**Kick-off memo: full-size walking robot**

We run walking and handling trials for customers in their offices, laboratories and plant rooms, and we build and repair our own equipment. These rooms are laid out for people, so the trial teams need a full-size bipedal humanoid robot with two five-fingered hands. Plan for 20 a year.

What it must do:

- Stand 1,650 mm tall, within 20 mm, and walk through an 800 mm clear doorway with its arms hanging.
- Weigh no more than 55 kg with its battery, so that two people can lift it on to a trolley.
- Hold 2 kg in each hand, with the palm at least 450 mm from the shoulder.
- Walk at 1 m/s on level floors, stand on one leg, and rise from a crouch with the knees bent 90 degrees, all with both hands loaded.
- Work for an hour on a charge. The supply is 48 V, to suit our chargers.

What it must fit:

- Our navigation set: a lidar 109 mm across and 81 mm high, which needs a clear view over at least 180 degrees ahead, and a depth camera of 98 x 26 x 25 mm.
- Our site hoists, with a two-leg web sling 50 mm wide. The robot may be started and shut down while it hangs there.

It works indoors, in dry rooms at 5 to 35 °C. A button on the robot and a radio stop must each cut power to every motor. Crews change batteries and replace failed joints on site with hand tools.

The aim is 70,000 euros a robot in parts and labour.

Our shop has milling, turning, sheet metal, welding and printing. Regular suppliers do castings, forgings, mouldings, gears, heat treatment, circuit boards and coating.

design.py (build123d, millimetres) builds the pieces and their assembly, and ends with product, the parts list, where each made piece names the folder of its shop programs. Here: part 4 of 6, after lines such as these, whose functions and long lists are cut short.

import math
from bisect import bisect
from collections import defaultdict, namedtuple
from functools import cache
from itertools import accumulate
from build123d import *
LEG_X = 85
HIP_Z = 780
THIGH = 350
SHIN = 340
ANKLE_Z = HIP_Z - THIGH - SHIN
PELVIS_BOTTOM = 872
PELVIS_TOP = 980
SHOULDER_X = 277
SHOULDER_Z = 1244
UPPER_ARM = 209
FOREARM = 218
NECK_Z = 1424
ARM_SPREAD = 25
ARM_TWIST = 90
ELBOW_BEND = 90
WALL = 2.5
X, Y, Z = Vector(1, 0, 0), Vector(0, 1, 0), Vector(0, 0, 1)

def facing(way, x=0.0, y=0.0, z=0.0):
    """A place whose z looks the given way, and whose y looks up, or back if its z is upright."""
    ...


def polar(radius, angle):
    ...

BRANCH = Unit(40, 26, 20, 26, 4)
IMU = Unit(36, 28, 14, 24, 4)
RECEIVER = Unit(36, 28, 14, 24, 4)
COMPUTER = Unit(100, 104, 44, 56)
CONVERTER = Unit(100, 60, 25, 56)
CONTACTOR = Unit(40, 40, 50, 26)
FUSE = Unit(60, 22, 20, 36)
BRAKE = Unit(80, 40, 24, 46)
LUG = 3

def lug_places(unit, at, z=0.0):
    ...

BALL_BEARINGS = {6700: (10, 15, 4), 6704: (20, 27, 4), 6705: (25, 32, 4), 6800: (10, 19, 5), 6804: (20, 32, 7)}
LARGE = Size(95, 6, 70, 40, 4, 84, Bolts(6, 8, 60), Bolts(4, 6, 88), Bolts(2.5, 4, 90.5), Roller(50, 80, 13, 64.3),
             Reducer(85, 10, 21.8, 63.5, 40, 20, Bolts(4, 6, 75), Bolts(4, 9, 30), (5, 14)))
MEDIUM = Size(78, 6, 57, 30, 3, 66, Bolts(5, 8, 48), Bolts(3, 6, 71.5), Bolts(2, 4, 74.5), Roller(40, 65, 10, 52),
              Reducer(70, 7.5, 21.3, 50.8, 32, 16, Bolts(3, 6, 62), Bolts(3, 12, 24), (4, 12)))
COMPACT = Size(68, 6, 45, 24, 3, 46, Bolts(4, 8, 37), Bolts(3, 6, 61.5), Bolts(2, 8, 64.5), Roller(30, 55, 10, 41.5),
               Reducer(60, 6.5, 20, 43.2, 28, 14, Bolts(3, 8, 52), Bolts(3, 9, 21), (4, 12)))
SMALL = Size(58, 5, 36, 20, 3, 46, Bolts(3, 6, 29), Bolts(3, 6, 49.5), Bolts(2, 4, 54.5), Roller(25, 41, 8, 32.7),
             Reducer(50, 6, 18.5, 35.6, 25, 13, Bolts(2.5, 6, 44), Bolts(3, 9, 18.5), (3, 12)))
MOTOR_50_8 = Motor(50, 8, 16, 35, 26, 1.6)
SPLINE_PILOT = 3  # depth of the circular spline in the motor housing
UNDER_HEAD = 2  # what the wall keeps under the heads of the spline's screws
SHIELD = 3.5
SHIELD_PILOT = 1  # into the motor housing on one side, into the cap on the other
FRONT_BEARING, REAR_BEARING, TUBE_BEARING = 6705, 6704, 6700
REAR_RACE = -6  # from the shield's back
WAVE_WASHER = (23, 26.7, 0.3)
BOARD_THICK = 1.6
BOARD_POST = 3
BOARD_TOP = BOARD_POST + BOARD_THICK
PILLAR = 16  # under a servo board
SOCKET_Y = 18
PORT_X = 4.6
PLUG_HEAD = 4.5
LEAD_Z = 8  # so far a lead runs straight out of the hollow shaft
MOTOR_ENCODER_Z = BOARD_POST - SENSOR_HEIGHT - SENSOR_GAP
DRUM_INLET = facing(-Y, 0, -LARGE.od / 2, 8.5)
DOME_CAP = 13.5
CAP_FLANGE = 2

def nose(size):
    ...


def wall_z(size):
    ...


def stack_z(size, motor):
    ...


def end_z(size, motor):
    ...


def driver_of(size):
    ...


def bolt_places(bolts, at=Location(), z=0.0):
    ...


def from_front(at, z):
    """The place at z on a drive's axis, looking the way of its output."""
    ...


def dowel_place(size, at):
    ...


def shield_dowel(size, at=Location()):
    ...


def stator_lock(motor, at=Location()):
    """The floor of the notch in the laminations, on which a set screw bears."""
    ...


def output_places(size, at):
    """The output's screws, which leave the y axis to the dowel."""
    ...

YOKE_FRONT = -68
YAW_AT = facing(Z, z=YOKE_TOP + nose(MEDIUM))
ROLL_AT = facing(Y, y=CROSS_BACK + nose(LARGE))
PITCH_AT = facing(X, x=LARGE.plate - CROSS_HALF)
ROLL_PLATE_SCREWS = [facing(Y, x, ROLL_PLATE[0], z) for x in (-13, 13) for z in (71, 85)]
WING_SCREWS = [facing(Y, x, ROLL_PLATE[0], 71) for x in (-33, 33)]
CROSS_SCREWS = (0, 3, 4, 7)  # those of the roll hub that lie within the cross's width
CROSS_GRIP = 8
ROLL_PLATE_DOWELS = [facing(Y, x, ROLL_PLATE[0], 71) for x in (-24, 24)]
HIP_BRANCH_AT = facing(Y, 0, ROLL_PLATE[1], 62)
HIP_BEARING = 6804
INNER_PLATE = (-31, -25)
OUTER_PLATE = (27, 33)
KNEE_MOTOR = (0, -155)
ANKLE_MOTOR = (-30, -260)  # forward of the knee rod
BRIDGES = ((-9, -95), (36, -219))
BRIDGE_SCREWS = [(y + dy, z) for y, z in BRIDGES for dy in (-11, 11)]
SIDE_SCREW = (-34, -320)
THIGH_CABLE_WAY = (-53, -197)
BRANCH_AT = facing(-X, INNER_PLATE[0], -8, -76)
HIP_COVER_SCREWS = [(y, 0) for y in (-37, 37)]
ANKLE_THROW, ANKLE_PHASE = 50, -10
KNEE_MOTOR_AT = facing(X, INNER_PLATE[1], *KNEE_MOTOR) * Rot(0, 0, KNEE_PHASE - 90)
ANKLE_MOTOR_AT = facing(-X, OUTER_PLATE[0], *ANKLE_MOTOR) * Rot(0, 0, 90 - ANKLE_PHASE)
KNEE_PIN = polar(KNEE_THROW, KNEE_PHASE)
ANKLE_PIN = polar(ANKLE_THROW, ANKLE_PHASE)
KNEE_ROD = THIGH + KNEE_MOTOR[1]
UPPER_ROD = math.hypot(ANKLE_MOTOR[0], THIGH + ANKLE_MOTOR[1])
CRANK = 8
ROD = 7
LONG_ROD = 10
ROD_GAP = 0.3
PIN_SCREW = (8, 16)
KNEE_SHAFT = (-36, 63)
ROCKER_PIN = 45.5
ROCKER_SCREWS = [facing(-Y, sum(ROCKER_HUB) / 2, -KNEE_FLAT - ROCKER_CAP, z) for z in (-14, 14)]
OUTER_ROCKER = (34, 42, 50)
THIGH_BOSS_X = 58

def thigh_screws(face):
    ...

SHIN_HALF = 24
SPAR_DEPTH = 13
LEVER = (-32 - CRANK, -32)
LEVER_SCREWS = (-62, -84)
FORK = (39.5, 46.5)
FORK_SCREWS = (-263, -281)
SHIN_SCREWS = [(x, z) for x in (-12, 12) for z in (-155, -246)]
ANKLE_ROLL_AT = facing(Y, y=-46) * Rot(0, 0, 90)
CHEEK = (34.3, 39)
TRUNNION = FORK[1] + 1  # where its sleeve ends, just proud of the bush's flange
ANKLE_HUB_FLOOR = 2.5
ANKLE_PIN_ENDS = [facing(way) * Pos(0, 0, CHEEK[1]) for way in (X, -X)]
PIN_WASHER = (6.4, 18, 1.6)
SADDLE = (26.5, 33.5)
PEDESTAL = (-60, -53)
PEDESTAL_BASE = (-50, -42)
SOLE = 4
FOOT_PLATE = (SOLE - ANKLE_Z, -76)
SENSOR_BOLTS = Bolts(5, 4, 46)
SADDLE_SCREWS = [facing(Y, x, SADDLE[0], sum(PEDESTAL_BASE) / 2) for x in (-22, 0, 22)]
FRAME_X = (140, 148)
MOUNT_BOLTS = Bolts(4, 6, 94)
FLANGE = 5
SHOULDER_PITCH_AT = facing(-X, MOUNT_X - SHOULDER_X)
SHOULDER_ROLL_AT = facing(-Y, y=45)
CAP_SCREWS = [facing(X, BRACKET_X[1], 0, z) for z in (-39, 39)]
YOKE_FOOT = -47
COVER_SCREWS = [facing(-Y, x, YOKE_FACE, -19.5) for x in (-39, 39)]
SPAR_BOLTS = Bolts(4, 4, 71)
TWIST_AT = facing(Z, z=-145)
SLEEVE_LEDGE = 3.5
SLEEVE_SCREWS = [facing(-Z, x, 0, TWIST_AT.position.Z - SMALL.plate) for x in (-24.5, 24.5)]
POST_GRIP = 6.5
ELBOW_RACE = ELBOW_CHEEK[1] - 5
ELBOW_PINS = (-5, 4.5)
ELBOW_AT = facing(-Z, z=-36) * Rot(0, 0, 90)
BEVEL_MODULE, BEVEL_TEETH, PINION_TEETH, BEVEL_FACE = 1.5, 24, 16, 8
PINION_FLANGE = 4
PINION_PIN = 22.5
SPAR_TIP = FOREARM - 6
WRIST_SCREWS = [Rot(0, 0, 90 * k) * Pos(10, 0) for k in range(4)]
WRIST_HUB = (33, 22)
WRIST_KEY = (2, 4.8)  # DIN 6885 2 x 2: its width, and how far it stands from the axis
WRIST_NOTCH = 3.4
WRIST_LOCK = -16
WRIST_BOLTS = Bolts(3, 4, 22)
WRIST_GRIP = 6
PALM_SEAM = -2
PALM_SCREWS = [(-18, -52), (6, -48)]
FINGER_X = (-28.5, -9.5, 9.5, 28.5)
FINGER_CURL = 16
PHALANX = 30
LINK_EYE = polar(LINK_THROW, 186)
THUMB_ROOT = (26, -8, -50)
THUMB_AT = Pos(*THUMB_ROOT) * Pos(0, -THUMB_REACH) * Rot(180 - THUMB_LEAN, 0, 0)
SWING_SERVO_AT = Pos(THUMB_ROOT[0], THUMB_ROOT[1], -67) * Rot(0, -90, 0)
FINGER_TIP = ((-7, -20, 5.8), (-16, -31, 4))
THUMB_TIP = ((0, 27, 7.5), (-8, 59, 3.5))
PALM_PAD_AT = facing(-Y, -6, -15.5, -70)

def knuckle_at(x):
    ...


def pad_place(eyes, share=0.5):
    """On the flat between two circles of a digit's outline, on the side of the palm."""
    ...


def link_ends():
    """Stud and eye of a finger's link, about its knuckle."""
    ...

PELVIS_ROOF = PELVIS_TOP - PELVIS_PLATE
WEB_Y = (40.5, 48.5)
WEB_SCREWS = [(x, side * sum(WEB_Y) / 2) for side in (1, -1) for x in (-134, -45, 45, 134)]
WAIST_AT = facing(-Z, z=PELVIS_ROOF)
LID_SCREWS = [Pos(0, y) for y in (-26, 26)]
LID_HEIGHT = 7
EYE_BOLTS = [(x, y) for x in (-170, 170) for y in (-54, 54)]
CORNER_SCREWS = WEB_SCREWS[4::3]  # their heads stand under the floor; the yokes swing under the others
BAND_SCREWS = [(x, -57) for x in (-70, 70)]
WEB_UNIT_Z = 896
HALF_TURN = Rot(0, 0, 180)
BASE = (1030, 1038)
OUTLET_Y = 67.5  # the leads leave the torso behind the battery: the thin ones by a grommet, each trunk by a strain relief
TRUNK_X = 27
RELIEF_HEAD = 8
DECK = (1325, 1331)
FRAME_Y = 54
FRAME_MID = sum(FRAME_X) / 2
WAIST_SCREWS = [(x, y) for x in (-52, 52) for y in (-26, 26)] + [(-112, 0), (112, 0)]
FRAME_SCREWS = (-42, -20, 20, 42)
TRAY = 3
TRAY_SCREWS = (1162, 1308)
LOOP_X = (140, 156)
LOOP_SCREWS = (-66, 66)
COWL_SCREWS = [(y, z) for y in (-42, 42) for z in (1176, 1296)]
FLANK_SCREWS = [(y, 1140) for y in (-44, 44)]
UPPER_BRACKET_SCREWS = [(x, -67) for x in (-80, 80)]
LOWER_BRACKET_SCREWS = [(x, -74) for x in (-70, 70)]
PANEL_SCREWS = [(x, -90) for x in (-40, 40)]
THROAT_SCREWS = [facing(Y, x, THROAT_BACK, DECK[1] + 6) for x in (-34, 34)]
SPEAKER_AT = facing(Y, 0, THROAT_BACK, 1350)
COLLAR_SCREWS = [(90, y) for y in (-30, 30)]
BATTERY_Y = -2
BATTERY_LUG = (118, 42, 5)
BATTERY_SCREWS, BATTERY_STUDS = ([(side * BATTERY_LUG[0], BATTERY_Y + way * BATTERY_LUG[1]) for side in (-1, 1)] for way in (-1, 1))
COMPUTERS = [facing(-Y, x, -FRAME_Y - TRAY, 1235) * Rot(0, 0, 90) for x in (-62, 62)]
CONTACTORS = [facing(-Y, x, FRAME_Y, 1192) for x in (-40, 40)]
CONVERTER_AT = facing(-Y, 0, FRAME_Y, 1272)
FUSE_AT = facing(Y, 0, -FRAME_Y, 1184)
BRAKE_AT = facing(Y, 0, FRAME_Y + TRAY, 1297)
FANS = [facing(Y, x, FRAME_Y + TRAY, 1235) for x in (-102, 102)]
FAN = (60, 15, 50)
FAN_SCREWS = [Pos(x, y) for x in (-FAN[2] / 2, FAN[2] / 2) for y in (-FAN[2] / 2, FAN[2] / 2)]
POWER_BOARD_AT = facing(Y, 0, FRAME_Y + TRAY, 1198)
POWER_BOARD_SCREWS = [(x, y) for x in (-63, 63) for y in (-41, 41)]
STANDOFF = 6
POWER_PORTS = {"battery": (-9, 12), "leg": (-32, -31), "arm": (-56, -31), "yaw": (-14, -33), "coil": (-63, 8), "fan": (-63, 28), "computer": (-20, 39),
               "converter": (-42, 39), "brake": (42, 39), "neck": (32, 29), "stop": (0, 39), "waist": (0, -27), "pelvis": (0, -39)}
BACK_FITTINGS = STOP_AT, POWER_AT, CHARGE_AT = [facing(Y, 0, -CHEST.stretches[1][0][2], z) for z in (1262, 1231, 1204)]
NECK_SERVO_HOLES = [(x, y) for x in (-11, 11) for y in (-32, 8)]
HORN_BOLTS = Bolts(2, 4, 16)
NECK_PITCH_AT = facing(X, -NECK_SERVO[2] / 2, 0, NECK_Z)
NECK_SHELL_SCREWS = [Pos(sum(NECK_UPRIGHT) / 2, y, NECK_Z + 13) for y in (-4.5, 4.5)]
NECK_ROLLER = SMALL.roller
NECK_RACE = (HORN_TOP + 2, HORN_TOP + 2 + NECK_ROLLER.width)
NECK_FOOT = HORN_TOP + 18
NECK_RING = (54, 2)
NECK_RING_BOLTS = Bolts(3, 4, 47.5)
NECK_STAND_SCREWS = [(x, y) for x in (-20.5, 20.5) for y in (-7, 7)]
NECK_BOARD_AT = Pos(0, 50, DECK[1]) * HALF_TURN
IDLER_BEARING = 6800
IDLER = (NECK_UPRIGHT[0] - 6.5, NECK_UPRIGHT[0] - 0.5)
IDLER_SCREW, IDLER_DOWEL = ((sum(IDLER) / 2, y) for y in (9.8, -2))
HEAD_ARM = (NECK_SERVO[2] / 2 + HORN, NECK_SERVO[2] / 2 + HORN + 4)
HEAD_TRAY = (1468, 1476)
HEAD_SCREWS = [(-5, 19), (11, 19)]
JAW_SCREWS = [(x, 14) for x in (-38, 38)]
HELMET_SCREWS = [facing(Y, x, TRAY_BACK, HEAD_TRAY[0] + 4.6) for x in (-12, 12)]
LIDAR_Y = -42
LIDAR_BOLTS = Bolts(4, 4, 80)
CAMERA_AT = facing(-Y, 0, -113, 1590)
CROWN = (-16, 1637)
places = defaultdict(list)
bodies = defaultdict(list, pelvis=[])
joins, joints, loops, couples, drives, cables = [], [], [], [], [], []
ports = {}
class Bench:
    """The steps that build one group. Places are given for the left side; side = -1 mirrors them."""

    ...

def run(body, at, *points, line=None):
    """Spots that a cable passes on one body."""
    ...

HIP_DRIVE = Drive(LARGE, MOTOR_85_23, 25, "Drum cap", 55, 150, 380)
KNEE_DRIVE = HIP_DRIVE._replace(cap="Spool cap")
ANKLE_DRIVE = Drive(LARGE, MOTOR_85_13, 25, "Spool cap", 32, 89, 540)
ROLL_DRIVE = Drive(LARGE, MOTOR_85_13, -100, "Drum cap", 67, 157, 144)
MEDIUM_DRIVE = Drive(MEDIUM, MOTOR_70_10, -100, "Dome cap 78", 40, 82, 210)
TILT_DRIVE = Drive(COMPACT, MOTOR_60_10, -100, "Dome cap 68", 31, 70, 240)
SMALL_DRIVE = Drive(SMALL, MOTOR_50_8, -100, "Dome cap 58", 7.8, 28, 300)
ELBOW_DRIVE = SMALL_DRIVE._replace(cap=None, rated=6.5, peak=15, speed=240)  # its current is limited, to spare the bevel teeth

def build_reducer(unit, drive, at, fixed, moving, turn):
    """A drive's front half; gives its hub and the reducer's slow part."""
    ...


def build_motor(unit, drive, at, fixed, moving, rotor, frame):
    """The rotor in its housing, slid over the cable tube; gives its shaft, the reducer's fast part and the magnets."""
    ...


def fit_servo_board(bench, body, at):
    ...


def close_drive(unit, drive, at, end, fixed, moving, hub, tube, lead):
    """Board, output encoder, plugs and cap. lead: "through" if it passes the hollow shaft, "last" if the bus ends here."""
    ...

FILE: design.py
def build_drive(bench, drive, joint, at, fixed, moving, serves=None, gain=1.0, fit=None, turn=0, clock=0, lead=None, **more):
    """Builds a drive aside and screws it to its seat at `at`.

    Its housing is on body fixed, with its board and cap turned by clock; its hub, turned by turn, is on body moving."""
    size, motor, gear, name = drive.size, drive.motor, drive.size.reducer, serves or joint
    unit, rotor, frame = Bench(f"{name} drive", bench.side), f"{name} rotor", f"{motor.od}x{motor.stack}"
    wall, stack, end = (at * Pos(0, 0, z) for z in (wall_z(size), stack_z(size, motor), end_z(size, motor)))
    end = end * Rot(0, 0, clock)
    hub, slow = build_reducer(unit, drive, at, fixed, moving, turn)
    tube = unit.put(f"Cable tube {frame}", moving, at, join=(hub, "glue"))
    unit.put(f"O-ring {gear.od}", fixed, wall * Pos(0, 0, -SPLINE_PILOT - 0.4))
    shaft, fast, magnets = build_motor(unit, drive, at, fixed, moving, rotor, frame)
    unit.screws(gear.rim.m, {4: 20, 3: 16, 2.5: 12}[gear.rim.m], fixed, bolt_places(gear.rim, wall, UNDER_HEAD))
    stator = unit.put(f"Stator {frame}", fixed, stack)
    unit.put("Set screw M4x5", fixed, stator_lock(motor, stack) * Pos(0, 0, 5), travel=15)
    unit.put("Dowel 2x6", fixed, shield_dowel(size, end) * Pos(0, 0, SHIELD_PILOT - SHIELD - 4.6), travel=20)
    unit.put("Wave washer", fixed, end * Pos(0, 0, REAR_RACE + BALL_BEARINGS[REAR_BEARING][2] - WAVE_WASHER[2] / 2), travel=30)
    shield = unit.put(f"End shield {size.od}", fixed, end)
    _, y, _ = driver_of(size).phases[1]
    unit.put("Lead sleeve", fixed, end * Pos(0, y, -SHIELD), travel=20, join=(shield, "glue"))
    winding = Vector(0, -21, -SHIELD - 1) if size == SMALL else Vector(0, -motor.gap_d / 2 - 1.3, -SHIELD - 2.5)
    chord = (Y * y - winding).normalized()
    unit.cable(2, run(fixed, end, winding, line=chord * (2 * chord.Z) - Z), run(fixed, end, (0, y, 0), (0, y, BOARD_POST), line=Z))
    unit.put("Motor encoder ring", rotor, from_front(end, MOTOR_ENCODER_Z), -Z, join=(shaft, "press"))
    if size == LARGE:
        unit.put("Gap pad", fixed, end, travel=30, join=(shield, "glue"))
    close_drive(unit, drive, at, end, fixed, moving, hub, tube, lead)
    ports[name] = fixed, end, run(fixed, end, (0, 0, LEAD_Z), line=Z) + run(moving, at, (0, 0, -4), line=Z)
    if fit:
        fit(unit)
    bench.take(unit, at, Z, 125)
    bench.screws(size.mount.m, 12, fixed, bolt_places(size.mount, from_front(at, -size.plate)), "Flat")
    hinge = next(j for j in joints if j["name"] == joint)
    joints.append({"name": rotor, "type": "hinge", "on": fixed, "moves": rotor, "at": bench.point(stack), "axis": hinge["axis"]})
    couples.append({"follows": rotor, "drive": joint, "ratio": drive.ratio if hinge["on"] == fixed else -drive.ratio, "between": [fast, slow], "unit": True})
    drives.append({"joint": name, "by": [stator, magnets], "rated": round(drive.rated * gain, 1), "peak": round(drive.peak * gain), "speed": drive.speed, "brake": False, **more})


def bolt_output(bench, size, at, body, piece, where, way, grip, only=None, kind="Cap", travel=120):
    """Dowels a piece or group to a drive's hub and screws it on."""
    face = from_front(at, -nose(size))
    hub = next(name for name in reversed(bodies[body]) if name.startswith("Output hub"))
    bench.put(f"Dowel {size.dowel}x8", body, dowel_place(size, face) * Pos(0, 0, -4), travel=10, join=(hub, "press"))
    name = bench.take(piece, where, way, travel) if isinstance(piece, Bench) else bench.put(piece, body, where, way, travel)
    spots = output_places(size, face * Pos(0, 0, grip))
    length = max(n for n in (8, 10, 12, 14, 16, 20, 25) if n <= grip + nose(size) - 0.5)
    bench.screws(size.output.m, length, body, [spots[k] for k in only] if only else spots, kind)
    return name


OTHER = {"left": "right", "right": "left"}


def link_rod(bench, piece, body, at, thick):
    """A rod with its two bushes, as a group."""
    length = {"Knee rod": KNEE_ROD, "Upper ankle rod": UPPER_ROD, "Lower ankle rod": SHIN}[piece]
    group = Bench(body, bench.side)
    name = group.put(piece, body, at)
    group.put(f"Rod bush {thick}", body, [at * facing(X, -thick / 2, 0, z) for z in (0, -length)], travel=15, join=(name, "press"))
    return group


def link_pin(bench, body, arm, eye, thick):
    """Presses a pin through a rod's eye into a crank, lever or rocker, and screws it on from the back."""
    seat = eye * Pos(0, 0, -thick / 2 - ROD_GAP)
    bench.put(f"Link pin {thick}", body, seat, travel=16, join=(arm, "press"))
    bench.screws(*PIN_SCREW, body, from_front(seat, -CRANK), "Flat")


def hang_rod(leg, crank, rod, drive_at, rod_at, way):
    """Pins a rod to its crank on the bench, and bolts that to its drive; crank and rod are (piece, body)."""
    group = link_rod(leg, *rod, rod_at, ROD)
    link_pin(group, crank[1], group.put(*crank, drive_at, travel=20), rod_at * facing(way), ROD)
    bolt_output(leg, LARGE, drive_at, crank[1], group, drive_at, -Z, CRANK, kind="Flat", travel=60)


def build_foot(leg, ankle, hand):
    cradle, foot = f"{hand} ankle", f"{hand} foot"
    sole = Bench(foot, leg.side)
    plate = sole.put(sole.handed("foot plate"), foot, ankle)
    sole.put("Force sensor", foot, ankle * Pos(0, 0, FOOT_PLATE[1]))
    sole.screws(5, 16, foot, bolt_places(SENSOR_BOLTS, ankle * facing(-Z, z=FOOT_PLATE[0])), "Flat")
    sole.put("Sole", foot, ankle * Pos(0, 0, SOLE / 2 - ANKLE_Z) * sole.half_turn(Y), -Z * sole.side, join=(plate, "glue"))
    sole.put(sole.handed("foot cover"), foot, ankle, join=(plate, "glue"))
    sole.put("Foot pedestal", foot, ankle)
    sole.screws(5, 16, foot, bolt_places(SENSOR_BOLTS, ankle, PEDESTAL_BASE[1]))
    group = Bench(cradle, leg.side)
    name = group.put("Ankle cradle", cradle, ankle)
    build_drive(group, TILT_DRIVE, f"{hand} ankle roll", ankle * ANKLE_ROLL_AT, cradle, foot)
    bolt_output(group, COMPACT, ankle * ANKLE_ROLL_AT, foot, sole, ankle, -Y, PEDESTAL[1] - PEDESTAL[0], kind="Flat", travel=160)
    rear = Bench(f"{hand} saddle", leg.side)
    saddle = rear.put("Foot saddle", foot, ankle)
    rear.put("Saddle bush", foot, ankle * facing(Y, y=SADDLE[0]), -Z, join=(saddle, "press"))
    group.take(rear, ankle, Y, 80)
    group.screws(4, 14, foot, [ankle * at * Pos(0, 0, 7) for at in SADDLE_SCREWS])
    leg.take(group, ankle, -Z, 60)
    for turn, way, hub in ((Location(), X, "Outer"), (HALF_TURN, -X, "Inner")):
        arm = leg.put("Ankle fork arm", f"{hand} shin", ankle * turn * leg.half_turn(Z), X * leg.side, 30)
        leg.screws(5, 20, f"{hand} shin", [ankle * turn * facing(X, SHIN_HALF + 6, 0, SHIN + z) for z in FORK_SCREWS], "Flat")
        end = ankle * facing(way) * Pos(0, 0, TRUNNION)
        leg.put("Knee bush", f"{hand} shin", ankle * facing(way) * Pos(0, 0, FORK[1]), travel=20, join=(arm, "press"))
        leg.put("Trunnion sleeve", cradle, ankle * facing(way) * Pos(0, 0, CHEEK[1]), travel=20, join=(name, "press"))
        leg.put(f"{hub} ankle hub", cradle, end, travel=20)
        leg.screws(5, 12, cradle, end * Pos(0, 0, ANKLE_HUB_FLOOR), "Button")
    return name


def build_knee(leg, knee, hand, plates):
    thigh, shin, rocker = (f"{hand} {link}" for link in ("thigh", "shin", "rocker"))
    spar = Bench(shin, leg.side)
    name = spar.put("Shin spar", shin, knee)
    for way in (X, -X):
        spar.put("Long knee bush", shin, knee * facing(way) * Pos(0, 0, SHIN_HALF), travel=20, join=(name, "press"))
    leg.take(spar, knee, -Z, 80)
    leg.put("Knee shim", rocker, knee * facing(X, SHIN_HALF + 1), -X, 50)
    for way, x, plate in ((-X, INNER_PLATE[0], plates[0]), (X, OUTER_PLATE[1], plates[1])):
        leg.put("Knee bush", thigh, knee * facing(way, x), travel=20, join=(plate, "press"))
    swung = knee * Rot(ANKLE_PHASE, 0, 0)
    axle = Bench(f"{hand} knee shaft", leg.side)
    shaft = axle.put("Knee shaft", rocker, swung * facing(X) * leg.half_turn(Z))
    outer = axle.put("Outer rocker", rocker, swung * leg.half_turn(Y), X * leg.side, 40)
    axle.pin(6, 28, rocker, swung * Pos(ROCKER_PIN, 0, 0), shaft, outer)
    leg.take(axle, knee, X)
    lever = leg.put(leg.handed("knee lever"), shin, knee, -X, 40)
    leg.screws(6, 30, shin, [knee * facing(-X, LEVER[0], 0, z) for z in LEVER_SCREWS], "Flat")
    return lever, outer


def close_knee(leg, knee, hand, rod_at):
    """The inner rocker with the lower rod, and the two hubs."""
    rocker, swung = f"{hand} rocker", knee * Rot(ANKLE_PHASE, 0, 0)
    group = link_rod(leg, "Lower ankle rod", f"{hand} lower rod", rod_at, LONG_ROD)
    link_pin(group, rocker, group.put("Inner rocker", rocker, swung * leg.half_turn(Y), X * leg.side, 30), rod_at * facing(-X), LONG_ROD)
    leg.take(group, swung, Y, 100)
    leg.put("Rocker cap", rocker, swung * leg.half_turn(Y), -Y, 40)
    leg.screws(5, 20, rocker, [swung * at for at in ROCKER_SCREWS])
    for way, end, hub in ((X, KNEE_SHAFT[1], "Outer"), (-X, -KNEE_SHAFT[0], "Inner")):
        leg.put(f"{hub} knee hub", rocker, knee * facing(way), travel=30)
        leg.screws(6, 12, rocker, knee * facing(way) * Pos(0, 0, end + 4))

def build_leg(robot, side):
    hand = "left" if side > 0 else "right"
    yoke, cross, thigh, shin, cradle, foot, rocker = (f"{hand} {link}" for link in ("yoke", "cross", "thigh", "shin", "ankle", "foot", "rocker"))
    knee_crank, knee_rod, ankle_crank, upper_rod, lower_rod = (f"{hand} {link}" for link in ("knee crank", "knee rod", "ankle crank", "upper rod", "lower rod"))
    hip = Pos(LEG_X, 0, HIP_Z)
    knee, ankle = hip * Pos(0, 0, -THIGH), hip * Pos(0, 0, -THIGH - SHIN)
    knee_rod_at = hip * Pos(LEVER[0] - ROD_GAP - ROD / 2, *KNEE_MOTOR) * Pos(0, *KNEE_PIN)
    lean = math.degrees(math.asin(-ANKLE_MOTOR[0] / UPPER_ROD))
    upper_rod_at = hip * Pos(OUTER_ROCKER[1] + ROD_GAP + ROD / 2, *ANKLE_MOTOR) * Pos(0, *ANKLE_PIN) * Rot(lean, 0, 0)
    lower_rod_at = knee * Pos(0, *ANKLE_PIN)
    here, leg = robot.on_side(side), Bench(f"{hand} leg", side)

    leg.hinge(f"{hand} hip roll", yoke, cross, hip, -Y, range=[-20, 35], after={f"{OTHER[hand]} hip roll": 25})  # inward, the other leg must give way
    leg.hinge(f"{hand} hip pitch", cross, thigh, hip, X, range=[-90, 30])  # the thigh comes level; its shell then lies just under the pelvis
    # The ankle's drive sets the foot's angle to the thigh, knee + ankle pitch, and its own controller ends that at 85: a deep knee bend raises the toes, as in a squat.
    leg.hinge(f"{hand} knee", thigh, shin, knee, X, range=[0, 125], after={f"{hand} ankle pitch": -40})
    leg.hinge(f"{hand} ankle pitch", shin, cradle, ankle, X, range=[-40, 40])
    leg.hinge(f"{hand} ankle roll", cradle, foot, ankle, Y, range=[-20, 20])
    for link, on, at in ((knee_crank, thigh, hip * Pos(0, *KNEE_MOTOR)), (knee_rod, knee_crank, knee_rod_at), (rocker, thigh, knee), (lower_rod, rocker, lower_rod_at),
                         (ankle_crank, thigh, hip * Pos(0, *ANKLE_MOTOR)), (upper_rod, ankle_crank, upper_rod_at)):
        leg.hinge(link, on, link, at, X)
    leg.loop(knee_rod, shin, knee_rod_at * Pos(0, 0, -KNEE_ROD))
    leg.loop(lower_rod, cradle, lower_rod_at * Pos(0, 0, -SHIN))
    leg.loop(upper_rod, rocker, upper_rod_at * Pos(0, 0, -UPPER_ROD))

    yoke_name = bolt_output(here, MEDIUM, hip * YAW_AT, yoke, "Hip yoke", hip, -Z, 6, travel=40)
    leg.put("Hip roll plate", yoke, hip)
    build_drive(leg, ROLL_DRIVE, f"{hand} hip roll", hip * ROLL_AT, yoke, cross, clock=180)
    cross_name = bolt_output(leg, LARGE, hip * ROLL_AT, cross, leg.handed("hip cross"), hip, -Y, CROSS_GRIP, CROSS_SCREWS)
    build_drive(leg, HIP_DRIVE, f"{hand} hip pitch", hip * PITCH_AT, cross, thigh, clock=90)
    inner = bolt_output(leg, LARGE, hip * PITCH_AT, thigh, leg.handed("inner thigh plate"), hip, -X, 6)
    leg.put("Grommet 18", thigh, hip * facing(X, INNER_PLATE[0], *THIGH_CABLE_WAY), travel=20)
    build_drive(leg, KNEE_DRIVE, knee_crank, hip * KNEE_MOTOR_AT, thigh, knee_crank, serves=f"{hand} knee")
    leg.put("Thigh bridge", thigh, [hip * Pos(0, *at) * leg.half_turn(Z) for at in BRIDGES], X * side)
    leg.screws(5, 16, thigh, [hip * facing(-X, INNER_PLATE[0], *at) for at in BRIDGE_SCREWS], "Flat")
    flank = Bench(f"{hand} outer plate", side)
    outer = flank.put(leg.handed("outer thigh plate"), thigh, hip)
    flank.put("Hip bush", thigh, hip * facing(X, OUTER_PLATE[0]), -Z, 20, (outer, "press"))
    flank.put("Grommet 18", thigh, hip * facing(X, OUTER_PLATE[0], *THIGH_CABLE_WAY), travel=20)
    build_drive(flank, ANKLE_DRIVE, ankle_crank, hip * ANKLE_MOTOR_AT, thigh, ankle_crank, serves=f"{hand} ankle pitch", **{"with": f"{hand} knee"})
    leg.take(flank, hip, X, 180)
    leg.screws(5, 16, thigh, [hip * facing(X, OUTER_PLATE[1], *at) for at in BRIDGE_SCREWS], "Flat")
    leg.put("Branch block", thigh, hip * BRANCH_AT, travel=30)
    leg.screws(4, 8, thigh, lug_places(BRANCH, hip * BRANCH_AT, LUG))
    cover = hip * facing(-X, INNER_PLATE[0])
    leg.put("Hip cover", thigh, cover, travel=30)
    leg.screws(3, 10, thigh, [cover * Pos(*at, 5) for at in HIP_COVER_SCREWS])
    lever, outer_rocker = build_knee(leg, knee, hand, (inner, outer))
    cradle_name = build_foot(leg, ankle, hand)

    hang_rod(leg, ("Knee crank", knee_crank), ("Knee rod", knee_rod), hip * KNEE_MOTOR_AT, knee_rod_at, -X)
    link_pin(leg, shin, lever, knee_rod_at * facing(-X, z=-KNEE_ROD), ROD)
    hang_rod(leg, ("Ankle crank", ankle_crank), ("Upper ankle rod", upper_rod), hip * ANKLE_MOTOR_AT, upper_rod_at, X)
    link_pin(leg, rocker, outer_rocker, upper_rod_at * facing(X, z=-UPPER_ROD), ROD)
    close_knee(leg, knee, hand, lower_rod_at)
    leg.put("Rod spacer", cradle, [ankle * Pos(0, *ANKLE_PIN) * facing(way) * Pos(0, 0, LONG_ROD / 2 + ROD_GAP) for way in (X, -X)], X, 40)
    leg.put("Ankle pin", cradle, ankle * Pos(0, *ANKLE_PIN), X, 90, (cradle_name, "press"))
    for end in (ankle * Pos(0, *ANKLE_PIN) * at for at in ANKLE_PIN_ENDS):
        leg.put("Large washer M6", cradle, end, travel=10)
        leg.screws(6, 10, cradle, end * Pos(0, 0, PIN_WASHER[2]), "Button")

    front = Bench(f"{hand} thigh front", side)
    upper = front.put("Upper thigh shell", thigh, hip)
    front.inserts(4, thigh, [hip * facing(Y, *at) for at in thigh_screws(-1)], upper, "glue")
    lower = front.put(leg.handed("lower thigh shell"), thigh, hip, -Z, 30, (upper, "glue"))
    front.put("Thigh boss", thigh, hip * facing(X, THIGH_BOSS_X, *ANKLE_MOTOR), travel=20, join=(lower, "glue"))
    leg.take(front, hip, -Y)
    leg.screws(3, 10, thigh, hip * facing(-X, INNER_PLATE[0] - 5, *SIDE_SCREW))
    leg.screws(3, 10, thigh, hip * facing(X, OUTER_PLATE[1] + 5, *SIDE_SCREW))
    leg.put(leg.handed("rear thigh shell"), thigh, hip, Y)
    leg.screws(4, 45, thigh, [hip * facing(Y, *at) * Pos(0, 0, 3) for at in thigh_screws(1)])
    guard = Bench(f"{hand} shin front", side)
    guard.inserts(4, shin, [knee * facing(Y, x, -SPAR_DEPTH, z) for x, z in SHIN_SCREWS], guard.put("Front shin shell", shin, knee), "glue")
    leg.take(guard, knee, -Y, 80)
    leg.put("Rear shin shell", shin, knee, Vector(0, *polar(1, -38)))
    leg.screws(4, 35, shin, [knee * facing(Y, x, SPAR_DEPTH + 3, z) for x, z in SHIN_SCREWS])

    here.put("Dowel 5x16", yoke, [hip * at * Pos(0, 0, -8) for at in ROLL_PLATE_DOWELS], travel=20, join=(yoke_name, "press"))
    here.take(leg, hip, Y, 160)
    here.screws(5, 16, yoke, [hip * at * Pos(0, 0, 7) for at in ROLL_PLATE_SCREWS + WING_SCREWS])
    here.put("Branch block", yoke, hip * HIP_BRANCH_AT, travel=30)
    here.screws(4, 10, yoke, lug_places(BRANCH, hip * HIP_BRANCH_AT, LUG))
    stub = hip * facing(-Y, y=YOKE_FRONT + 2)
    here.bearing(f"Bearing {HIP_BEARING}", stub * Pos(0, 0, -7), Z, (yoke, yoke_name), (cross, cross_name), 30)
    here.put("Hip bearing cap", cross, stub, travel=20)
    here.screws(5, 12, cross, stub * Pos(0, 0, 4), "Flat")


def digit_servo(bench, joint, at, case, hub, way=Z):
    names = bench.unit(at, way, ("Digit servo", case), ("Digit servo hub", hub), travel=40)
    drives.append({"joint": joint, "by": names, "rated": 0.3, "peak": 0.5, "speed": 90, "brake": False})
    return names


def build_hand(side, wrist, hand):
    body, group = f"{hand} hand", Bench(f"{hand} hand", side)
    back = group.put(group.handed("hand back"), body, wrist)
    group.inserts(3, body, [wrist * facing(-Y, x, PALM_SEAM, z) for x, z in PALM_SCREWS], back)
    group.inserts(3, body, bolt_places(WRIST_BOLTS, wrist, -WRIST_HUB[1]), back)
    group.put("Wrist hub", body, wrist * group.half_turn(Z), travel=20)
    group.screws(3, 10, body, bolt_places(WRIST_BOLTS, wrist, WRIST_GRIP - WRIST_HUB[1]))
    stud, eye = link_ends()
    for name, x in zip(("little", "ring", "middle", "index"), FINGER_X):
        inner, outer, link = (f"{hand} {name} {part}" for part in ("finger", "tip", "link"))
        root, finger = wrist * knuckle_at(x), Bench(inner, side)
        first = root * Rot(-FINGER_CURL, 0, 0)
        second = first * Pos(0, 0, -PHALANX)
        finger.hinge(inner, body, inner, root, -X, range=[-8, 47])
        finger.hinge(outer, inner, outer, second, -X)
        finger.hinge(link, body, link, root * Pos(stud + X * 5.2), -X)
        finger.loop(link, outer, root * Pos(eye + X * 5.2))
        case, hub = digit_servo(finger, inner, root, body, inner)
        finger.put("Finger link", link, root * Plane(stud + X * 4.7, x_dir=(eye - stud).cross(X), z_dir=X).location, travel=10)
        tip = finger.put("Outer phalanx", outer, second, -X, 20)
        finger.put("Digit pad", outer, second * pad_place(FINGER_TIP), travel=10, join=(tip, "glue"))
        finger.pin(2, 12, outer, second * facing(-X, 0, *LINK_EYE), tip)
        phalanx = finger.put("Inner phalanx", inner, first, -Y, 30)
        finger.pin(3, 16, inner, first * facing(X), phalanx, hub)
        finger.pin(3, 16, inner, second * facing(X), phalanx)
        group.take(finger, wrist, -Y, 50)
        joins.append([case, back, "glue"])
    base, digit, thumb = f"{hand} thumb base", f"{hand} thumb", Bench(f"{hand} thumb", side)
    root = wrist * Pos(*THUMB_ROOT)
    knuckle = wrist * THUMB_AT
    thumb.hinge(base, body, base, root, Z, range=[-5, 80])
    thumb.hinge(digit, base, digit, knuckle, X, range=[-35, 25])
    case, hub = digit_servo(thumb, digit, knuckle, digit, base)
    sleeve = thumb.put("Thumb", digit, knuckle, travel=40, join=(case, "glue"))
    thumb.put("Digit pad", digit, [knuckle * pad_place(THUMB_TIP, share) for share in (0.25, 0.75)], travel=10, join=(sleeve, "glue"))
    clevis = thumb.put("Thumb base", base, root, Y, 30)
    thumb.pin(3, 16, base, knuckle * facing(X), clevis, hub)
    lid = Bench(f"{hand} palm", side)
    cover = lid.put(lid.handed("palm cover"), body, wrist)
    lid.put("Palm pad", body, wrist * PALM_PAD_AT, travel=10, join=(cover, "glue"))
    case, hub = digit_servo(lid, base, wrist * SWING_SERVO_AT, body, base, Y)
    joins.append([case, cover, "glue"])
    thumb.pin(3, 24, base, root * facing(-Z, z=-9), clevis, hub)
    lid.take(thumb, wrist, Z, 80)
    group.take(lid, wrist, -Y, 40)
    group.screws(3, 12, body, [wrist * facing(-Y, x, PALM_SEAM - 8, z) for x, z in PALM_SCREWS])
    return group


def build_forearm(side, elbow, hand):
    post, forearm, pinion = (f"{hand} {link}" for link in ("elbow post", "forearm", "elbow pinion"))
    group, at, gears = Bench(forearm, side), elbow * ELBOW_AT, []
    group.hinge(f"{hand} elbow", post, forearm, elbow, -X, range=[-25 - ELBOW_BEND, 100 - ELBOW_BEND])
    group.hinge(pinion, forearm, pinion, at)
    group.hinge(f"{hand} wrist", forearm, f"{hand} hand", elbow * Pos(0, 0, -FOREARM), Z, range=[-180, 0])

    def fit_pinion(unit):
        flange = bolt_output(unit, SMALL, at, pinion, "Pinion flange", at, -Z, PINION_FLANGE, travel=30)
        apex = at * Pos(0, 0, ELBOW_AT.position.Z)
        gears.append(unit.put("Bevel pinion", pinion, apex, -Z, 30))
        unit.pin(4, 18, pinion, apex * facing(Y, z=PINION_PIN), flange, gears[0])

    fork = group.put("Elbow fork", forearm, elbow)
    build_drive(group, ELBOW_DRIVE, pinion, at, forearm, pinion, serves=f"{hand} elbow", gain=0.95 * BEVEL_TEETH / PINION_TEETH, fit=fit_pinion, clock=-90)
    spar, end, tip = Bench(f"{hand} forearm spar", side), at * Pos(0, 0, end_z(SMALL, MOTOR_50_8)), elbow * facing(-Z, z=-SPAR_TIP)
    fit_servo_board(group, forearm, ports[f"{hand} elbow"][1] * Pos(0, 0, BOARD_TOP))
    spar.put("Forearm spar", forearm, end)
    servo = spar.unit(tip * Pos(0, 0, -3) * spar.half_turn(Z), -Z, ("Wrist servo", forearm), ("Wrist servo shaft", f"{hand} hand"), travel=170)
    drives.append({"joint": f"{hand} wrist", "by": servo, "rated": 2, "peak": 5, "speed": 300, "brake": False})
    spar.screws(3, 8, forearm, [tip * spot for spot in WRIST_SCREWS[1::2]], "Flat")
    group.take(spar, end, Z, 40)
    group.screws(SMALL.cap.m, 10, forearm, bolt_places(SMALL.cap, end, CAP_FLANGE))
    group.put("Forearm shell", forearm, elbow, -Z, 230)
    group.screws(3, 12, forearm, [tip * Pos(0, 0, 3) * spot for spot in WRIST_SCREWS[::2]], "Flat")
    wrist = elbow * Pos(0, 0, -FOREARM)
    group.take(build_hand(side, wrist, hand), wrist, -Z, 40)
    for way, floor in ((Y * side, WRIST_NOTCH), (X, WRIST_KEY[1])):
        group.put("Set screw M4x10", f"{hand} hand", wrist * facing(way, z=WRIST_LOCK) * Pos(0, 0, floor + 10), travel=20)
    return group, fork, gears[0]


SHOULDER = Pos(SHOULDER_X, 0, SHOULDER_Z)
ARM = SHOULDER * Rot(0, -ARM_SPREAD, 0)
POST = ARM * Rot(0, 0, ARM_TWIST) * Pos(0, 0, -UPPER_ARM)
ELBOW = POST * Rot(-ELBOW_BEND, 0, 0)


def build_arm(robot, side):
    hand = "left" if side > 0 else "right"
    shoulder, upper, post, forearm = (f"{hand} {link}" for link in ("shoulder", "upper arm", "elbow post", "forearm"))
    here, socket, arm = robot.on_side(side), Bench(f"{hand} shoulder mount", side), Bench(f"{hand} arm", side)
    here.hinge(f"{hand} shoulder pitch", "torso", shoulder, SHOULDER, X, range=[-160, 50])
    here.hinge(f"{hand} shoulder roll", shoulder, upper, SHOULDER, -Y, range=[-ARM_SPREAD, 100 - ARM_SPREAD])
    here.hinge(f"{hand} arm twist", upper, post, ARM * TWIST_AT, Z, range=[-90 - ARM_TWIST, 90 - ARM_TWIST])
    pitch = SHOULDER * SHOULDER_PITCH_AT
    socket.put("Shoulder mount", "torso", pitch)
    build_drive(socket, MEDIUM_DRIVE, f"{hand} shoulder pitch", pitch, "torso", shoulder, clock=180, lead="through")
    here.take(socket, SHOULDER, X, 90)
    here.screws(4, 12, "torso", bolt_places(MOUNT_BOLTS, facing(X, FRAME_X[1] + FLANGE, 0, SHOULDER_Z)))
    for piece, spots in (("Shoulder cowl", COWL_SCREWS), ("Flank cover", FLANK_SCREWS)):
        here.put(piece, "torso", here.half_turn(Z), X * side, 60)
        here.screws(3, 10, "torso", [facing(X, FRAME_X[1] + 4, *at) for at in spots])
    bolt_output(here, MEDIUM, pitch, shoulder, here.handed("shoulder bracket"), SHOULDER, X, 10, travel=30)
    cap, at = Bench(f"{hand} shoulder cap", side), SHOULDER * here.half_turn(Z)
    cap.put("Shoulder cap side", shoulder, at, Y, 30, (cap.put("Shoulder cap", shoulder, at), "glue"))
    here.take(cap, SHOULDER, X, 140)
    here.screws(4, 12, shoulder, [SHOULDER * at * Pos(0, 0, 4) for at in CAP_SCREWS])

    arm.put("Shoulder yoke", upper, ARM)
    build_drive(arm, MEDIUM_DRIVE, f"{hand} shoulder roll", ARM * SHOULDER_ROLL_AT, upper, shoulder, turn=-ARM_SPREAD, clock=180, lead="through")
    spar = Bench(f"{hand} upper arm spar", side)
    spar.put("Upper arm spar", upper, ARM)
    build_drive(spar, SMALL_DRIVE, f"{hand} arm twist", ARM * TWIST_AT, upper, post, turn=ARM_TWIST, clock=180, lead="through")
    arm.take(spar, ARM, -Z, 30)
    arm.screws(4, 12, upper, bolt_places(SPAR_BOLTS, ARM * facing(-Z, z=YOKE_FOOT - FLANGE)))
    arm.put("Upper arm shell", upper, ARM, -Z, 150)
    arm.screws(3, 8, upper, [ARM * at * Pos(0, 0, SLEEVE_LEDGE) for at in SLEEVE_SCREWS])
    arm.put("Shoulder cover", upper, ARM, -Y, 60)
    arm.screws(3, 10, upper, [ARM * at * Pos(0, 0, 4) for at in COVER_SCREWS])
    tongue = bolt_output(arm, SMALL, ARM * TWIST_AT * Rot(0, 0, ARM_TWIST), post, arm.handed("elbow post"), POST, -Z, POST_GRIP, travel=40)
    lower, fork, pinion = build_forearm(side, ELBOW, hand)
    axle = POST * facing(X) * Rot(0, 0, -90)
    wheel = lower.put("Bevel wheel", post, POST * facing(X), X, 50)
    guards = ["Left elbow guard", "Right elbow guard"][::side]  # bedded in silicone, which peels off for regreasing
    lower.put(guards[0], forearm, ELBOW, -Y, 12, (fork, "glue"))
    arm.take(lower, POST, -Z, 60)
    arm.put("Elbow spacer", post, axle * Pos(0, 0, -ELBOW_RACE), -Z, 30)
    arm.put("Elbow shim", post, axle * Pos(0, 0, ELBOW_RACE - 1), Z, 30)
    shaft = f"Elbow shaft-{len(places['Elbow shaft']) + 1}"
    for way in (X, -X):
        arm.bearing("Elbow bearing", POST * facing(way) * Pos(0, 0, ELBOW_RACE), Z, (forearm, fork), (post, shaft), 20)
    arm.put("Elbow shaft", post, axle, -Z, 60)
    for x, way, held in zip(ELBOW_PINS, (Y, -Z), (tongue, wheel)):
        arm.pin(4, 16, post, POST * facing(way, x), shaft, held)
    arm.put(guards[1], forearm, ELBOW * HALF_TURN, -Y, 12, (fork, "glue"))
    couples.append({"follows": f"{hand} elbow pinion", "drive": f"{hand} elbow", "ratio": -BEVEL_TEETH / PINION_TEETH, "between": [pinion, wheel]})
    bolt_output(here, MEDIUM, SHOULDER * SHOULDER_ROLL_AT, shoulder, arm, SHOULDER, -Y, 8, travel=200)


def build_pelvis(robot):
    robot.put("Pelvis floor", "pelvis", Location())
    for side, hand in ((1, "left"), (-1, "right")):
        here, at = robot.on_side(side), Pos(LEG_X, 0, HIP_Z) * YAW_AT
        here.hinge(f"{hand} hip yaw", "pelvis", f"{hand} yoke", at, Z, range=[-40, 40],
                   after={f"{OTHER[hand]} hip yaw": -20, f"{OTHER[hand]} hip roll": 20})  # past 28 the other leg must give way
        build_drive(here, MEDIUM_DRIVE, f"{hand} hip yaw", at, "pelvis", f"{hand} yoke", lead="last")
    for turn, piece, unit in ((Location(), "Inertial sensor", IMU), (HALF_TURN, "Stop receiver", RECEIVER)):
        robot.put("Pelvis web", "pelvis", turn)
        at = turn * facing(Y, 0, WEB_Y[1], WEB_UNIT_Z)
        robot.put(piece, "pelvis", at, Y)
        robot.screws(4, 10, "pelvis", lug_places(unit, at, LUG))
    robot.screws(5, 16, "pelvis", [facing(-Z, *at, PELVIS_BOTTOM) for at in WEB_SCREWS if at not in CORNER_SCREWS], "Flat")
    robot.screws(5, 16, "pelvis", [facing(-Z, *at, PELVIS_BOTTOM) for at in CORNER_SCREWS])
    roof = Bench("pelvis roof")
    roof.put("Pelvis roof", "pelvis", Location())
    roof.hinge("waist", "pelvis", "torso", Pos(0, 0, PELVIS_TOP), Z, range=[-45, 45])
    build_drive(roof, MEDIUM_DRIVE, "waist", WAIST_AT, "pelvis", "torso", lead="through")
    robot.take(roof, Location(), Z)
    robot.screws(5, 16, "pelvis", [Pos(*at, PELVIS_TOP) for at in WEB_SCREWS])
    for at in (Pos(LEG_X, 0, PELVIS_TOP), Pos(-LEG_X, 0, PELVIS_TOP), facing(-Z, z=PELVIS_BOTTOM)):
        robot.put("Pelvis lid", "pelvis", at, travel=30)
        robot.screws(3, 12, "pelvis", [at * Pos(0, 0, LID_HEIGHT) * spot for spot in LID_SCREWS], "Flat")
    for turn, name in ((Location(), "front"), (HALF_TURN, "rear")):
        half = Bench(f"{name} band")
        bracket = half.put("Band bracket", "pelvis", turn)
        half.inserts(4, "pelvis", [turn * Pos(*at, PELVIS_ROOF) for at in BAND_SCREWS], bracket)
        half.put("Pelvis band", "pelvis", turn, -Y, join=(bracket, "glue"))
        robot.take(half, turn, -Y, 100)
        robot.screws(4, 12, "pelvis", [turn * Pos(*at, PELVIS_TOP) for at in BAND_SCREWS], "Flat")
    robot.put("Eye bolt", "pelvis", [facing(-Z, *at, PELVIS_ROOF) for at in EYE_BOLTS], travel=20)


def build_torso(robot):
    torso, origin = "torso", Location()
    bolt_output(robot, MEDIUM, WAIST_AT, torso, "Waist bracket", origin, Z, 8, travel=30)
    frame = Bench("torso frame")
    base = frame.put("Torso base", torso, origin)
    frame.put("Outlet grommet", torso, Pos(0, OUTLET_Y, BASE[0]), travel=20)
    frame.put("Strain relief", torso, [facing(-Z, x, OUTLET_Y, BASE[0]) for x in (-TRUNK_X, TRUNK_X)], travel=20, join=(base, "snap"))
    frame.put("Torso side", torso, [origin, HALF_TURN], travel=20)
    frame.screws(4, 16, torso, [facing(-Z, side * FRAME_MID, y, BASE[0]) for side in (-1, 1) for y in FRAME_SCREWS])
    robot.take(frame, origin, Z, 30)
    robot.screws(6, 16, torso, [Pos(*at, BASE[1]) for at in WAIST_SCREWS], "Flat")
    robot.put("Battery stud", torso, [Pos(*at, BASE[1]) for at in BATTERY_STUDS], travel=20)
    front, rear = Bench("front tray"), Bench("rear tray")
    front.put("Front tray", torso, origin)
    rear.put("Rear tray", torso, origin)
    for bench, piece, unit, at in ((front, "Motion computer", COMPUTER, COMPUTERS[0]), (front, "Vision computer", COMPUTER, COMPUTERS[1]),
                                   (rear, "Converter", CONVERTER, CONVERTER_AT), (rear, "Brake chopper", BRAKE, BRAKE_AT), (front, "Fuse holder", FUSE, FUSE_AT),
                                   *[(rear, "Contactor", CONTACTOR, at) for at in CONTACTORS]):
        bench.put(piece, torso, at, travel=60)
        bench.screws(unit.m, 6, torso, lug_places(unit, at, LUG))
    rear.put("Fan", torso, FANS, travel=40)
    rear.screws(3, 18, torso, [fan * Pos(0, 0, FAN[1]) * at for fan in FANS for at in FAN_SCREWS])
    rear.put("Board spacer", torso, [POWER_BOARD_AT * Pos(*at) for at in POWER_BOARD_SCREWS], travel=30)
    rear.put("Power board", torso, POWER_BOARD_AT * Pos(0, 0, STANDOFF), travel=30)
    rear.screws(3, 12, torso, [POWER_BOARD_AT * Pos(*at, STANDOFF + BOARD_THICK) for at in POWER_BOARD_SCREWS])
    for bench, way in ((front, -1), (rear, 1)):
        robot.take(bench, origin, Y * way, 100)
        robot.screws(4, 10, torso, [facing(Y * way, side * FRAME_MID, way * (FRAME_Y + TRAY), z) for side in (-1, 1) for z in TRAY_SCREWS], "Button")
    deck = Bench("deck")
    deck.put("Deck", torso, origin)
    servo = deck.unit(Pos(0, 0, DECK[1]), Z, ("Neck servo", torso), ("Neck servo horn", "neck"))
    drives.append({"joint": "neck yaw", "by": servo, "rated": 1.5, "peak": 4, "speed": 180, "brake": False})
    deck.screws(2.5, 10, torso, [facing(-Z, *at, DECK[0]) for at in NECK_SERVO_HOLES])
    turret = Bench("neck stand")
    _, race = turret.bearing(f"Roller bearing {NECK_ROLLER.d}", Pos(0, 0, NECK_RACE[0]), Z, (torso, turret.put("Neck stand", torso, origin)), ("neck", None), 30)
    turret.put("Neck ring", torso, Pos(0, 0, NECK_RACE[1]), travel=20)
    turret.screws(3, 8, torso, bolt_places(NECK_RING_BOLTS, z=NECK_RACE[1] + NECK_RING[1]))
    turret.put("Neck bracket", "neck", origin, travel=30, join=(race, "press"))
    deck.take(turret, origin, Z, 60)
    deck.screws(4, 14, torso, [facing(-Z, *at, DECK[0]) for at in NECK_STAND_SCREWS])
    deck.screws(2, 20, "neck", bolt_places(HORN_BOLTS, z=NECK_FOOT))
    fit_servo_board(deck, torso, NECK_BOARD_AT)
    robot.take(deck, origin, Z, 30)
    robot.screws(4, 16, torso, [Pos(side * FRAME_MID, y, DECK[1]) for side in (-1, 1) for y in FRAME_SCREWS], "Flat")
    robot.put("Lifting loop", torso, [origin, HALF_TURN], travel=30)
    for side in (-1, 1):
        robot.screws(6, 20, torso, [facing(-Z, side * sum(LOOP_X) / 2, y, DECK[0]) for y in LOOP_SCREWS], aside=X * (60 * side))


def close_torso(robot):
    """The last steps: battery, fuses and boards are reached with head and collar left on."""
    torso, origin = "torso", Location()
    robot.put("Battery", torso, Pos(0, BATTERY_Y, BASE[1]), -Y, 200)
    robot.screws(5, 12, torso, [Pos(*at, BASE[1] + BATTERY_LUG[2]) for at in BATTERY_SCREWS])
    for turn, piece in ((origin, "Chest shell"), (HALF_TURN, "Back shell")):
        half = Bench(piece.lower())
        shell = half.put(piece, torso, turn)
        half.put("Upper shell bracket", torso, turn, Y, 80, (shell, "glue"))
        lower = half.put("Lower shell bracket", torso, turn, Y, 80, (shell, "glue"))
        half.inserts(4, torso, [turn * facing(-Z, *at, BASE[1]) for at in LOWER_BRACKET_SCREWS], lower)
        if turn is origin:
            throat = Bench("throat")
            grille = throat.put("Throat insert", torso, origin)
            throat.inserts(3, torso, THROAT_SCREWS, grille)
            throat.put("Speaker", torso, SPEAKER_AT, travel=20, join=(grille, "glue"))
            half.take(throat, origin, -Y, 60)
            half.screws(3, 12, torso, [at * Pos(0, 0, 8) for at in THROAT_SCREWS])
        else:
            for fitting, at in zip(("Stop button", "Power button", "Charging socket"), BACK_FITTINGS):
                half.put("Panel gasket", torso, at, travel=50)
                half.put(fitting, torso, at, travel=50)
                half.put("Panel nut", torso, at * Pos(0, 0, -WALL - 4), -Z, 50)
        robot.take(half, turn, -Y, 120)
        robot.screws(4, 12, torso, [turn * Pos(*at, DECK[1] + 6.5) for at in UPPER_BRACKET_SCREWS])
        robot.screws(4, 12, torso, [turn * facing(-Z, *at, BASE[0]) for at in LOWER_BRACKET_SCREWS], "Flat")
    door = Bench("chest panel")
    door.inserts(4, torso, [facing(-Z, *at, BASE[1]) for at in PANEL_SCREWS], door.put("Chest panel", torso, origin), "glue")
    robot.take(door, origin, -Y, 60)
    robot.screws(4, 12, torso, [facing(-Z, *at, BASE[0]) for at in PANEL_SCREWS], "Flat")


def build_head(robot):
    origin, centre = Location(), Pos(0, 0, NECK_Z)
    robot.hinge("neck yaw", "torso", "neck", centre, Z, range=[-60, 60])
    robot.hinge("neck pitch", "neck", "head", centre, X, range=[-30, 30])
    servo = robot.unit(NECK_PITCH_AT, Y, ("Neck servo", "neck"), ("Neck servo horn", "head"), travel=70)
    drives.append({"joint": "neck pitch", "by": servo, "rated": 1.5, "peak": 4, "speed": 180, "brake": False})
    robot.screws(2.5, 8, "neck", [from_front(NECK_PITCH_AT, -3.3) * Pos(*at) for at in NECK_SERVO_HOLES])
    robot.put("Head bracket", "head", origin, X, 50)
    robot.screws(2, 6, "head", bolt_places(HORN_BOLTS, facing(X, HEAD_ARM[1], 0, NECK_Z)))
    idler = Bench("head idler")
    arm = idler.put("Head idler", "head", origin)
    idler.put("Dowel 3x8", "head", Pos(*IDLER_DOWEL, HEAD_TRAY[0] - 4), travel=10, join=(arm, "press"))
    idler.bearing(f"Bearing {IDLER_BEARING}", facing(X, IDLER[1] - 5, 0, NECK_Z), Z, ("head", arm), ("neck", "Neck bracket-1"), 20)
    robot.take(idler, origin, -X, 30)
    for turn in (origin, HALF_TURN):
        robot.put("Collar half", "torso", turn)
        robot.screws(3, 10, "torso", [turn * Pos(*at, DECK[1] + 5) for at in COLLAR_SCREWS])
    robot.put("Neck shell", "neck", origin, travel=90)
    robot.screws(3, 10, "neck", [at * Pos(0, 0, 3) for at in NECK_SHELL_SCREWS])
    helmet = Bench("helmet")
    shell = helmet.put("Helmet", "head", origin)
    camera = helmet.put("Depth camera", "head", CAMERA_AT, travel=40, join=(shell, "glue"))
    helmet.put("Camera plug", "head", CAMERA_AT, -X, 40, (camera, "press"))  # it pulls out by hand
    helmet.put("Microphone disc", "head", Pos(0, *CROWN), travel=20, join=(shell, "glue"))
    helmet.put("Nape shell", "head", origin, -Z, 20, (shell, "glue"))
    jaw = Bench("jaw")
    jaw.inserts(4, "head", [Pos(*at, HEAD_TRAY[0]) for at in JAW_SCREWS], jaw.put("Jaw", "head", origin), "glue")
    head, lidar = Bench("head"), Pos(0, LIDAR_Y, HEAD_TRAY[1])
    head.put("Lidar tray", "head", origin)
    head.unit(lidar, Z, ("Lidar", "head"), ("Lidar window", "head"))
    head.screws(4, 16, "head", bolt_places(LIDAR_BOLTS, facing(-Z, 0, LIDAR_Y, HEAD_TRAY[0])), "Flat")
    head.take(jaw, origin, -Z, 30)
    head.screws(4, 14, "head", [Pos(*at, HEAD_TRAY[1]) for at in JAW_SCREWS])
    robot.take(head, origin, Z, 80)
    robot.screws(4, 14, "head", [Pos(*at, HEAD_TRAY[1]) for at in HEAD_SCREWS])
    robot.screws(3, 16, "head", Pos(*IDLER_SCREW, HEAD_TRAY[1]))
    robot.take(helmet, origin, Z, 120)
    robot.screws(3, 10, "head", [at * Pos(0, 0, 4) for at in HELMET_SCREWS])


robot = Bench("robot")
build_pelvis(robot)
build_leg(robot, 1)
build_leg(robot, -1)
build_torso(robot)
build_arm(robot, 1)
build_arm(robot, -1)
build_head(robot)
close_torso(robot)


# ---------------------------------------------------------------- cables
# Each lead is tied to its link beside its plugs and on both sides of a joint, and lies slack between; the ties are left off
# Over the sheath, with thin FEP on the cores: a trunk has two of 6 mm2, a leg lead two of 1.5 and an arm lead two of 0.75, each beside three signal cores.
MAIN_LEAD, TRUNK, LEG_LEAD, ARM_LEAD, SIGNAL_LEAD, HAND_LEAD, THUMB_LEAD, DIGIT_LEAD = 7, 9, 5.5, 4, 3, 2.4, 2, 1
FLAT_TAIL = 2.4  # under a cap the cores run side by side, without the sheath
ORIGIN = Location()


def plug(joint, port, way=Y):
    """Where a lead leaves one of a drive's two plugs; port is -1 or 1."""
    body, end, _ = ports[joint]
    return run(body, end, (port * PORT_X + 4 * way.X, SOCKET_Y + 2.2 * way.Y, DOME_CAP + PLUG_HEAD / 2), line=way)


def hollow_shaft(joint, port):
    """From a drive's plug, in an arch of three diameters' radius, through its hollow shaft to its hub."""
    body, end, shaft = ports[joint]
    foot, bend = Vector(port * PORT_X, SOCKET_Y), 3 * ARM_LEAD
    out, rise = foot.normalized(), math.asin(foot.length / bend - 1)
    return run(body, end, foot + Z * (DOME_CAP + PLUG_HEAD), line=out - Z * math.tan(rise)) + run(body, end, out * bend + Z * (LEAD_Z + bend), line=out) + shaft


def leg_plug(joint, z):
    return run(*ports[joint][:2], (0, SOCKET_Y - 2.2, z), line=Y)


def into_drum(joint):
    """Through a drum cap's bush to the plug."""
    return run(ports[joint][0], ports[joint][1] * DRUM_INLET, (0, 0, 0), (0, 0, -6), line=Z) + run(*ports[joint][:2], (0, -12, 14), line=Y) + leg_plug(joint, 14)


def socket(name):
    return run("torso", POWER_BOARD_AT, (*POWER_PORTS[name], STANDOFF + BOARD_THICK), line=Z)


def servo_port(body, at, spot):
    return run(body, at, (*spot, PILLAR + BOARD_THICK), line=Z)

def wire_leg(side, hand):
    lay = Bench("", side).cable
    yaw, roll, pitch, knee, toe, tilt = (f"{hand} {joint}" for joint in ("hip yaw", "hip roll", "hip pitch", "knee", "ankle pitch", "ankle roll"))
    yoke, cross, thigh, shin, foot = (f"{hand} {link}" for link in ("yoke", "cross", "thigh", "shin", "foot"))
    hip, ankle, (y, z) = Pos(LEG_X, 0, HIP_Z), Pos(LEG_X, 0, ANKLE_Z), THIGH_CABLE_WAY

    def hip_block(x, y):
        return run(yoke, hip * HIP_BRANCH_AT, (x, y, BRANCH.depth), line=Z)

    def thigh_block(x):
        return run(thigh, hip * BRANCH_AT, (x, -BRANCH.height / 2, 13), line=Y)

    def block_end(body, at, way):
        return run(body, hip * at, (way * BRANCH.width / 2, 0, 13), line=X)

    lay(ARM_LEAD, socket("yaw"), run("torso", ORIGIN, (14, 79, 1150), (4.2, OUTLET_Y - 1, 1030), line=Z), run("torso", ORIGIN, (4.5, 86, 1000)),
        run("pelvis", ORIGIN, (5, 60, 974), (16, 57, 944), (44, 57, 932), (68, 49, 938), (78, 43, 956), (80, 32, 965)), plug(yaw, -1))
    # The trunk is gripped in the torso's base and in the branch block. One loop of 325 serves the waist and the hip's yaw; it lies behind the band, over the roll drive
    lay(TRUNK, socket("leg"), run("torso", ORIGIN, (32, 93, 1138), (TRUNK_X, OUTLET_Y, 1064), (TRUNK_X, OUTLET_Y, BASE[0] - RELIEF_HEAD), line=Z),
        run("pelvis", ORIGIN, (51, 75, 980), (104, 93, 964), (134, 131, 941)), run(yoke, hip, (38, 156, 119), (3, 140, 83)), hip_block(10, 5))
    lay(LEG_LEAD, hip_block(-2, 4), run(yoke, hip, (0, 137, 66), line=Y), into_drum(roll))
    lay(LEG_LEAD, hip_block(-13, -5), run(yoke, hip, (24, 118, 52), (52, 128, 32)), run(cross, hip, (79, 104, 8)), into_drum(pitch))
    lay(TRUNK, block_end(yoke, HIP_BRANCH_AT, 1), run(yoke, hip, (-52, 98, 45)), run(cross, hip, (-60, 124, 0)), run(thigh, hip, (-56, 113, -53), (-46, 60, -75)),
        block_end(thigh, BRANCH_AT, -1))
    lay(LEG_LEAD, thigh_block(-8), run(thigh, hip, (-47, 0, -137), line=Z), ports[knee][2][::-1])
    lay(LEG_LEAD, thigh_block(4), run(thigh, hip, (-45, -24, -113), (-45, -46, -138)), run(thigh, hip, (-45, y + 3, z + 18), line=Z),
        run(thigh, hip, (-27, y + 3, z), (30, y + 1, z), line=X), run(thigh, hip, (48, -46, -214), (49, -36, -243), line=Vector(0, 1, -3).normalized()), ports[toe][2][::-1])
    for joint in (knee, toe):
        lay(FLAT_TAIL, ports[joint][2][:1], run(*ports[joint][:2], (0, 7.5, LEAD_Z + 7.5), line=Y), leg_plug(joint, LEAD_Z + 7.5))
    # It winds through the thigh's front with 90 to spare for the knee, which takes 65, and through the shin's window with 50 for the ankle, which takes 35.
    lay(ARM_LEAD, thigh_block(13), run(thigh, hip, (-44, -31, -110), (-43, -53, -136)), run(thigh, hip, (-42, y - 4, z + 14), line=Z),
        run(thigh, hip, (-28, y - 3, z), line=X), run(thigh, hip, (-4, -64, -205), (16, -79, -228), (-3, -89, -247), (-17, -84, -267), (-1, -80, -287), (19, -66, -302), (5, -50, -319), (-12, -41, -336)),
        run(shin, hip, (-9, -28, -372), (0, -19, -450)), run(shin, hip, (0, -21, -554), line=Z), run(shin, hip, (0, -8, -567)), run(shin, hip, (0, 5, -554), line=Z),
        run(shin, hip, (5, 17, -541)), run(shin, hip, (10, 29, -554), line=Z), run(shin, hip, (24, 26, -596), (21, 25, -630), (18, 38, -660)), plug(tilt, 1, X))
    lay(SIGNAL_LEAD, plug(tilt, -1, -X), run(foot, ankle, (21, 43, -20), (21, 51, -35), (11, 44, -52), (9, 39, -62), (7, 29.2, -66)))
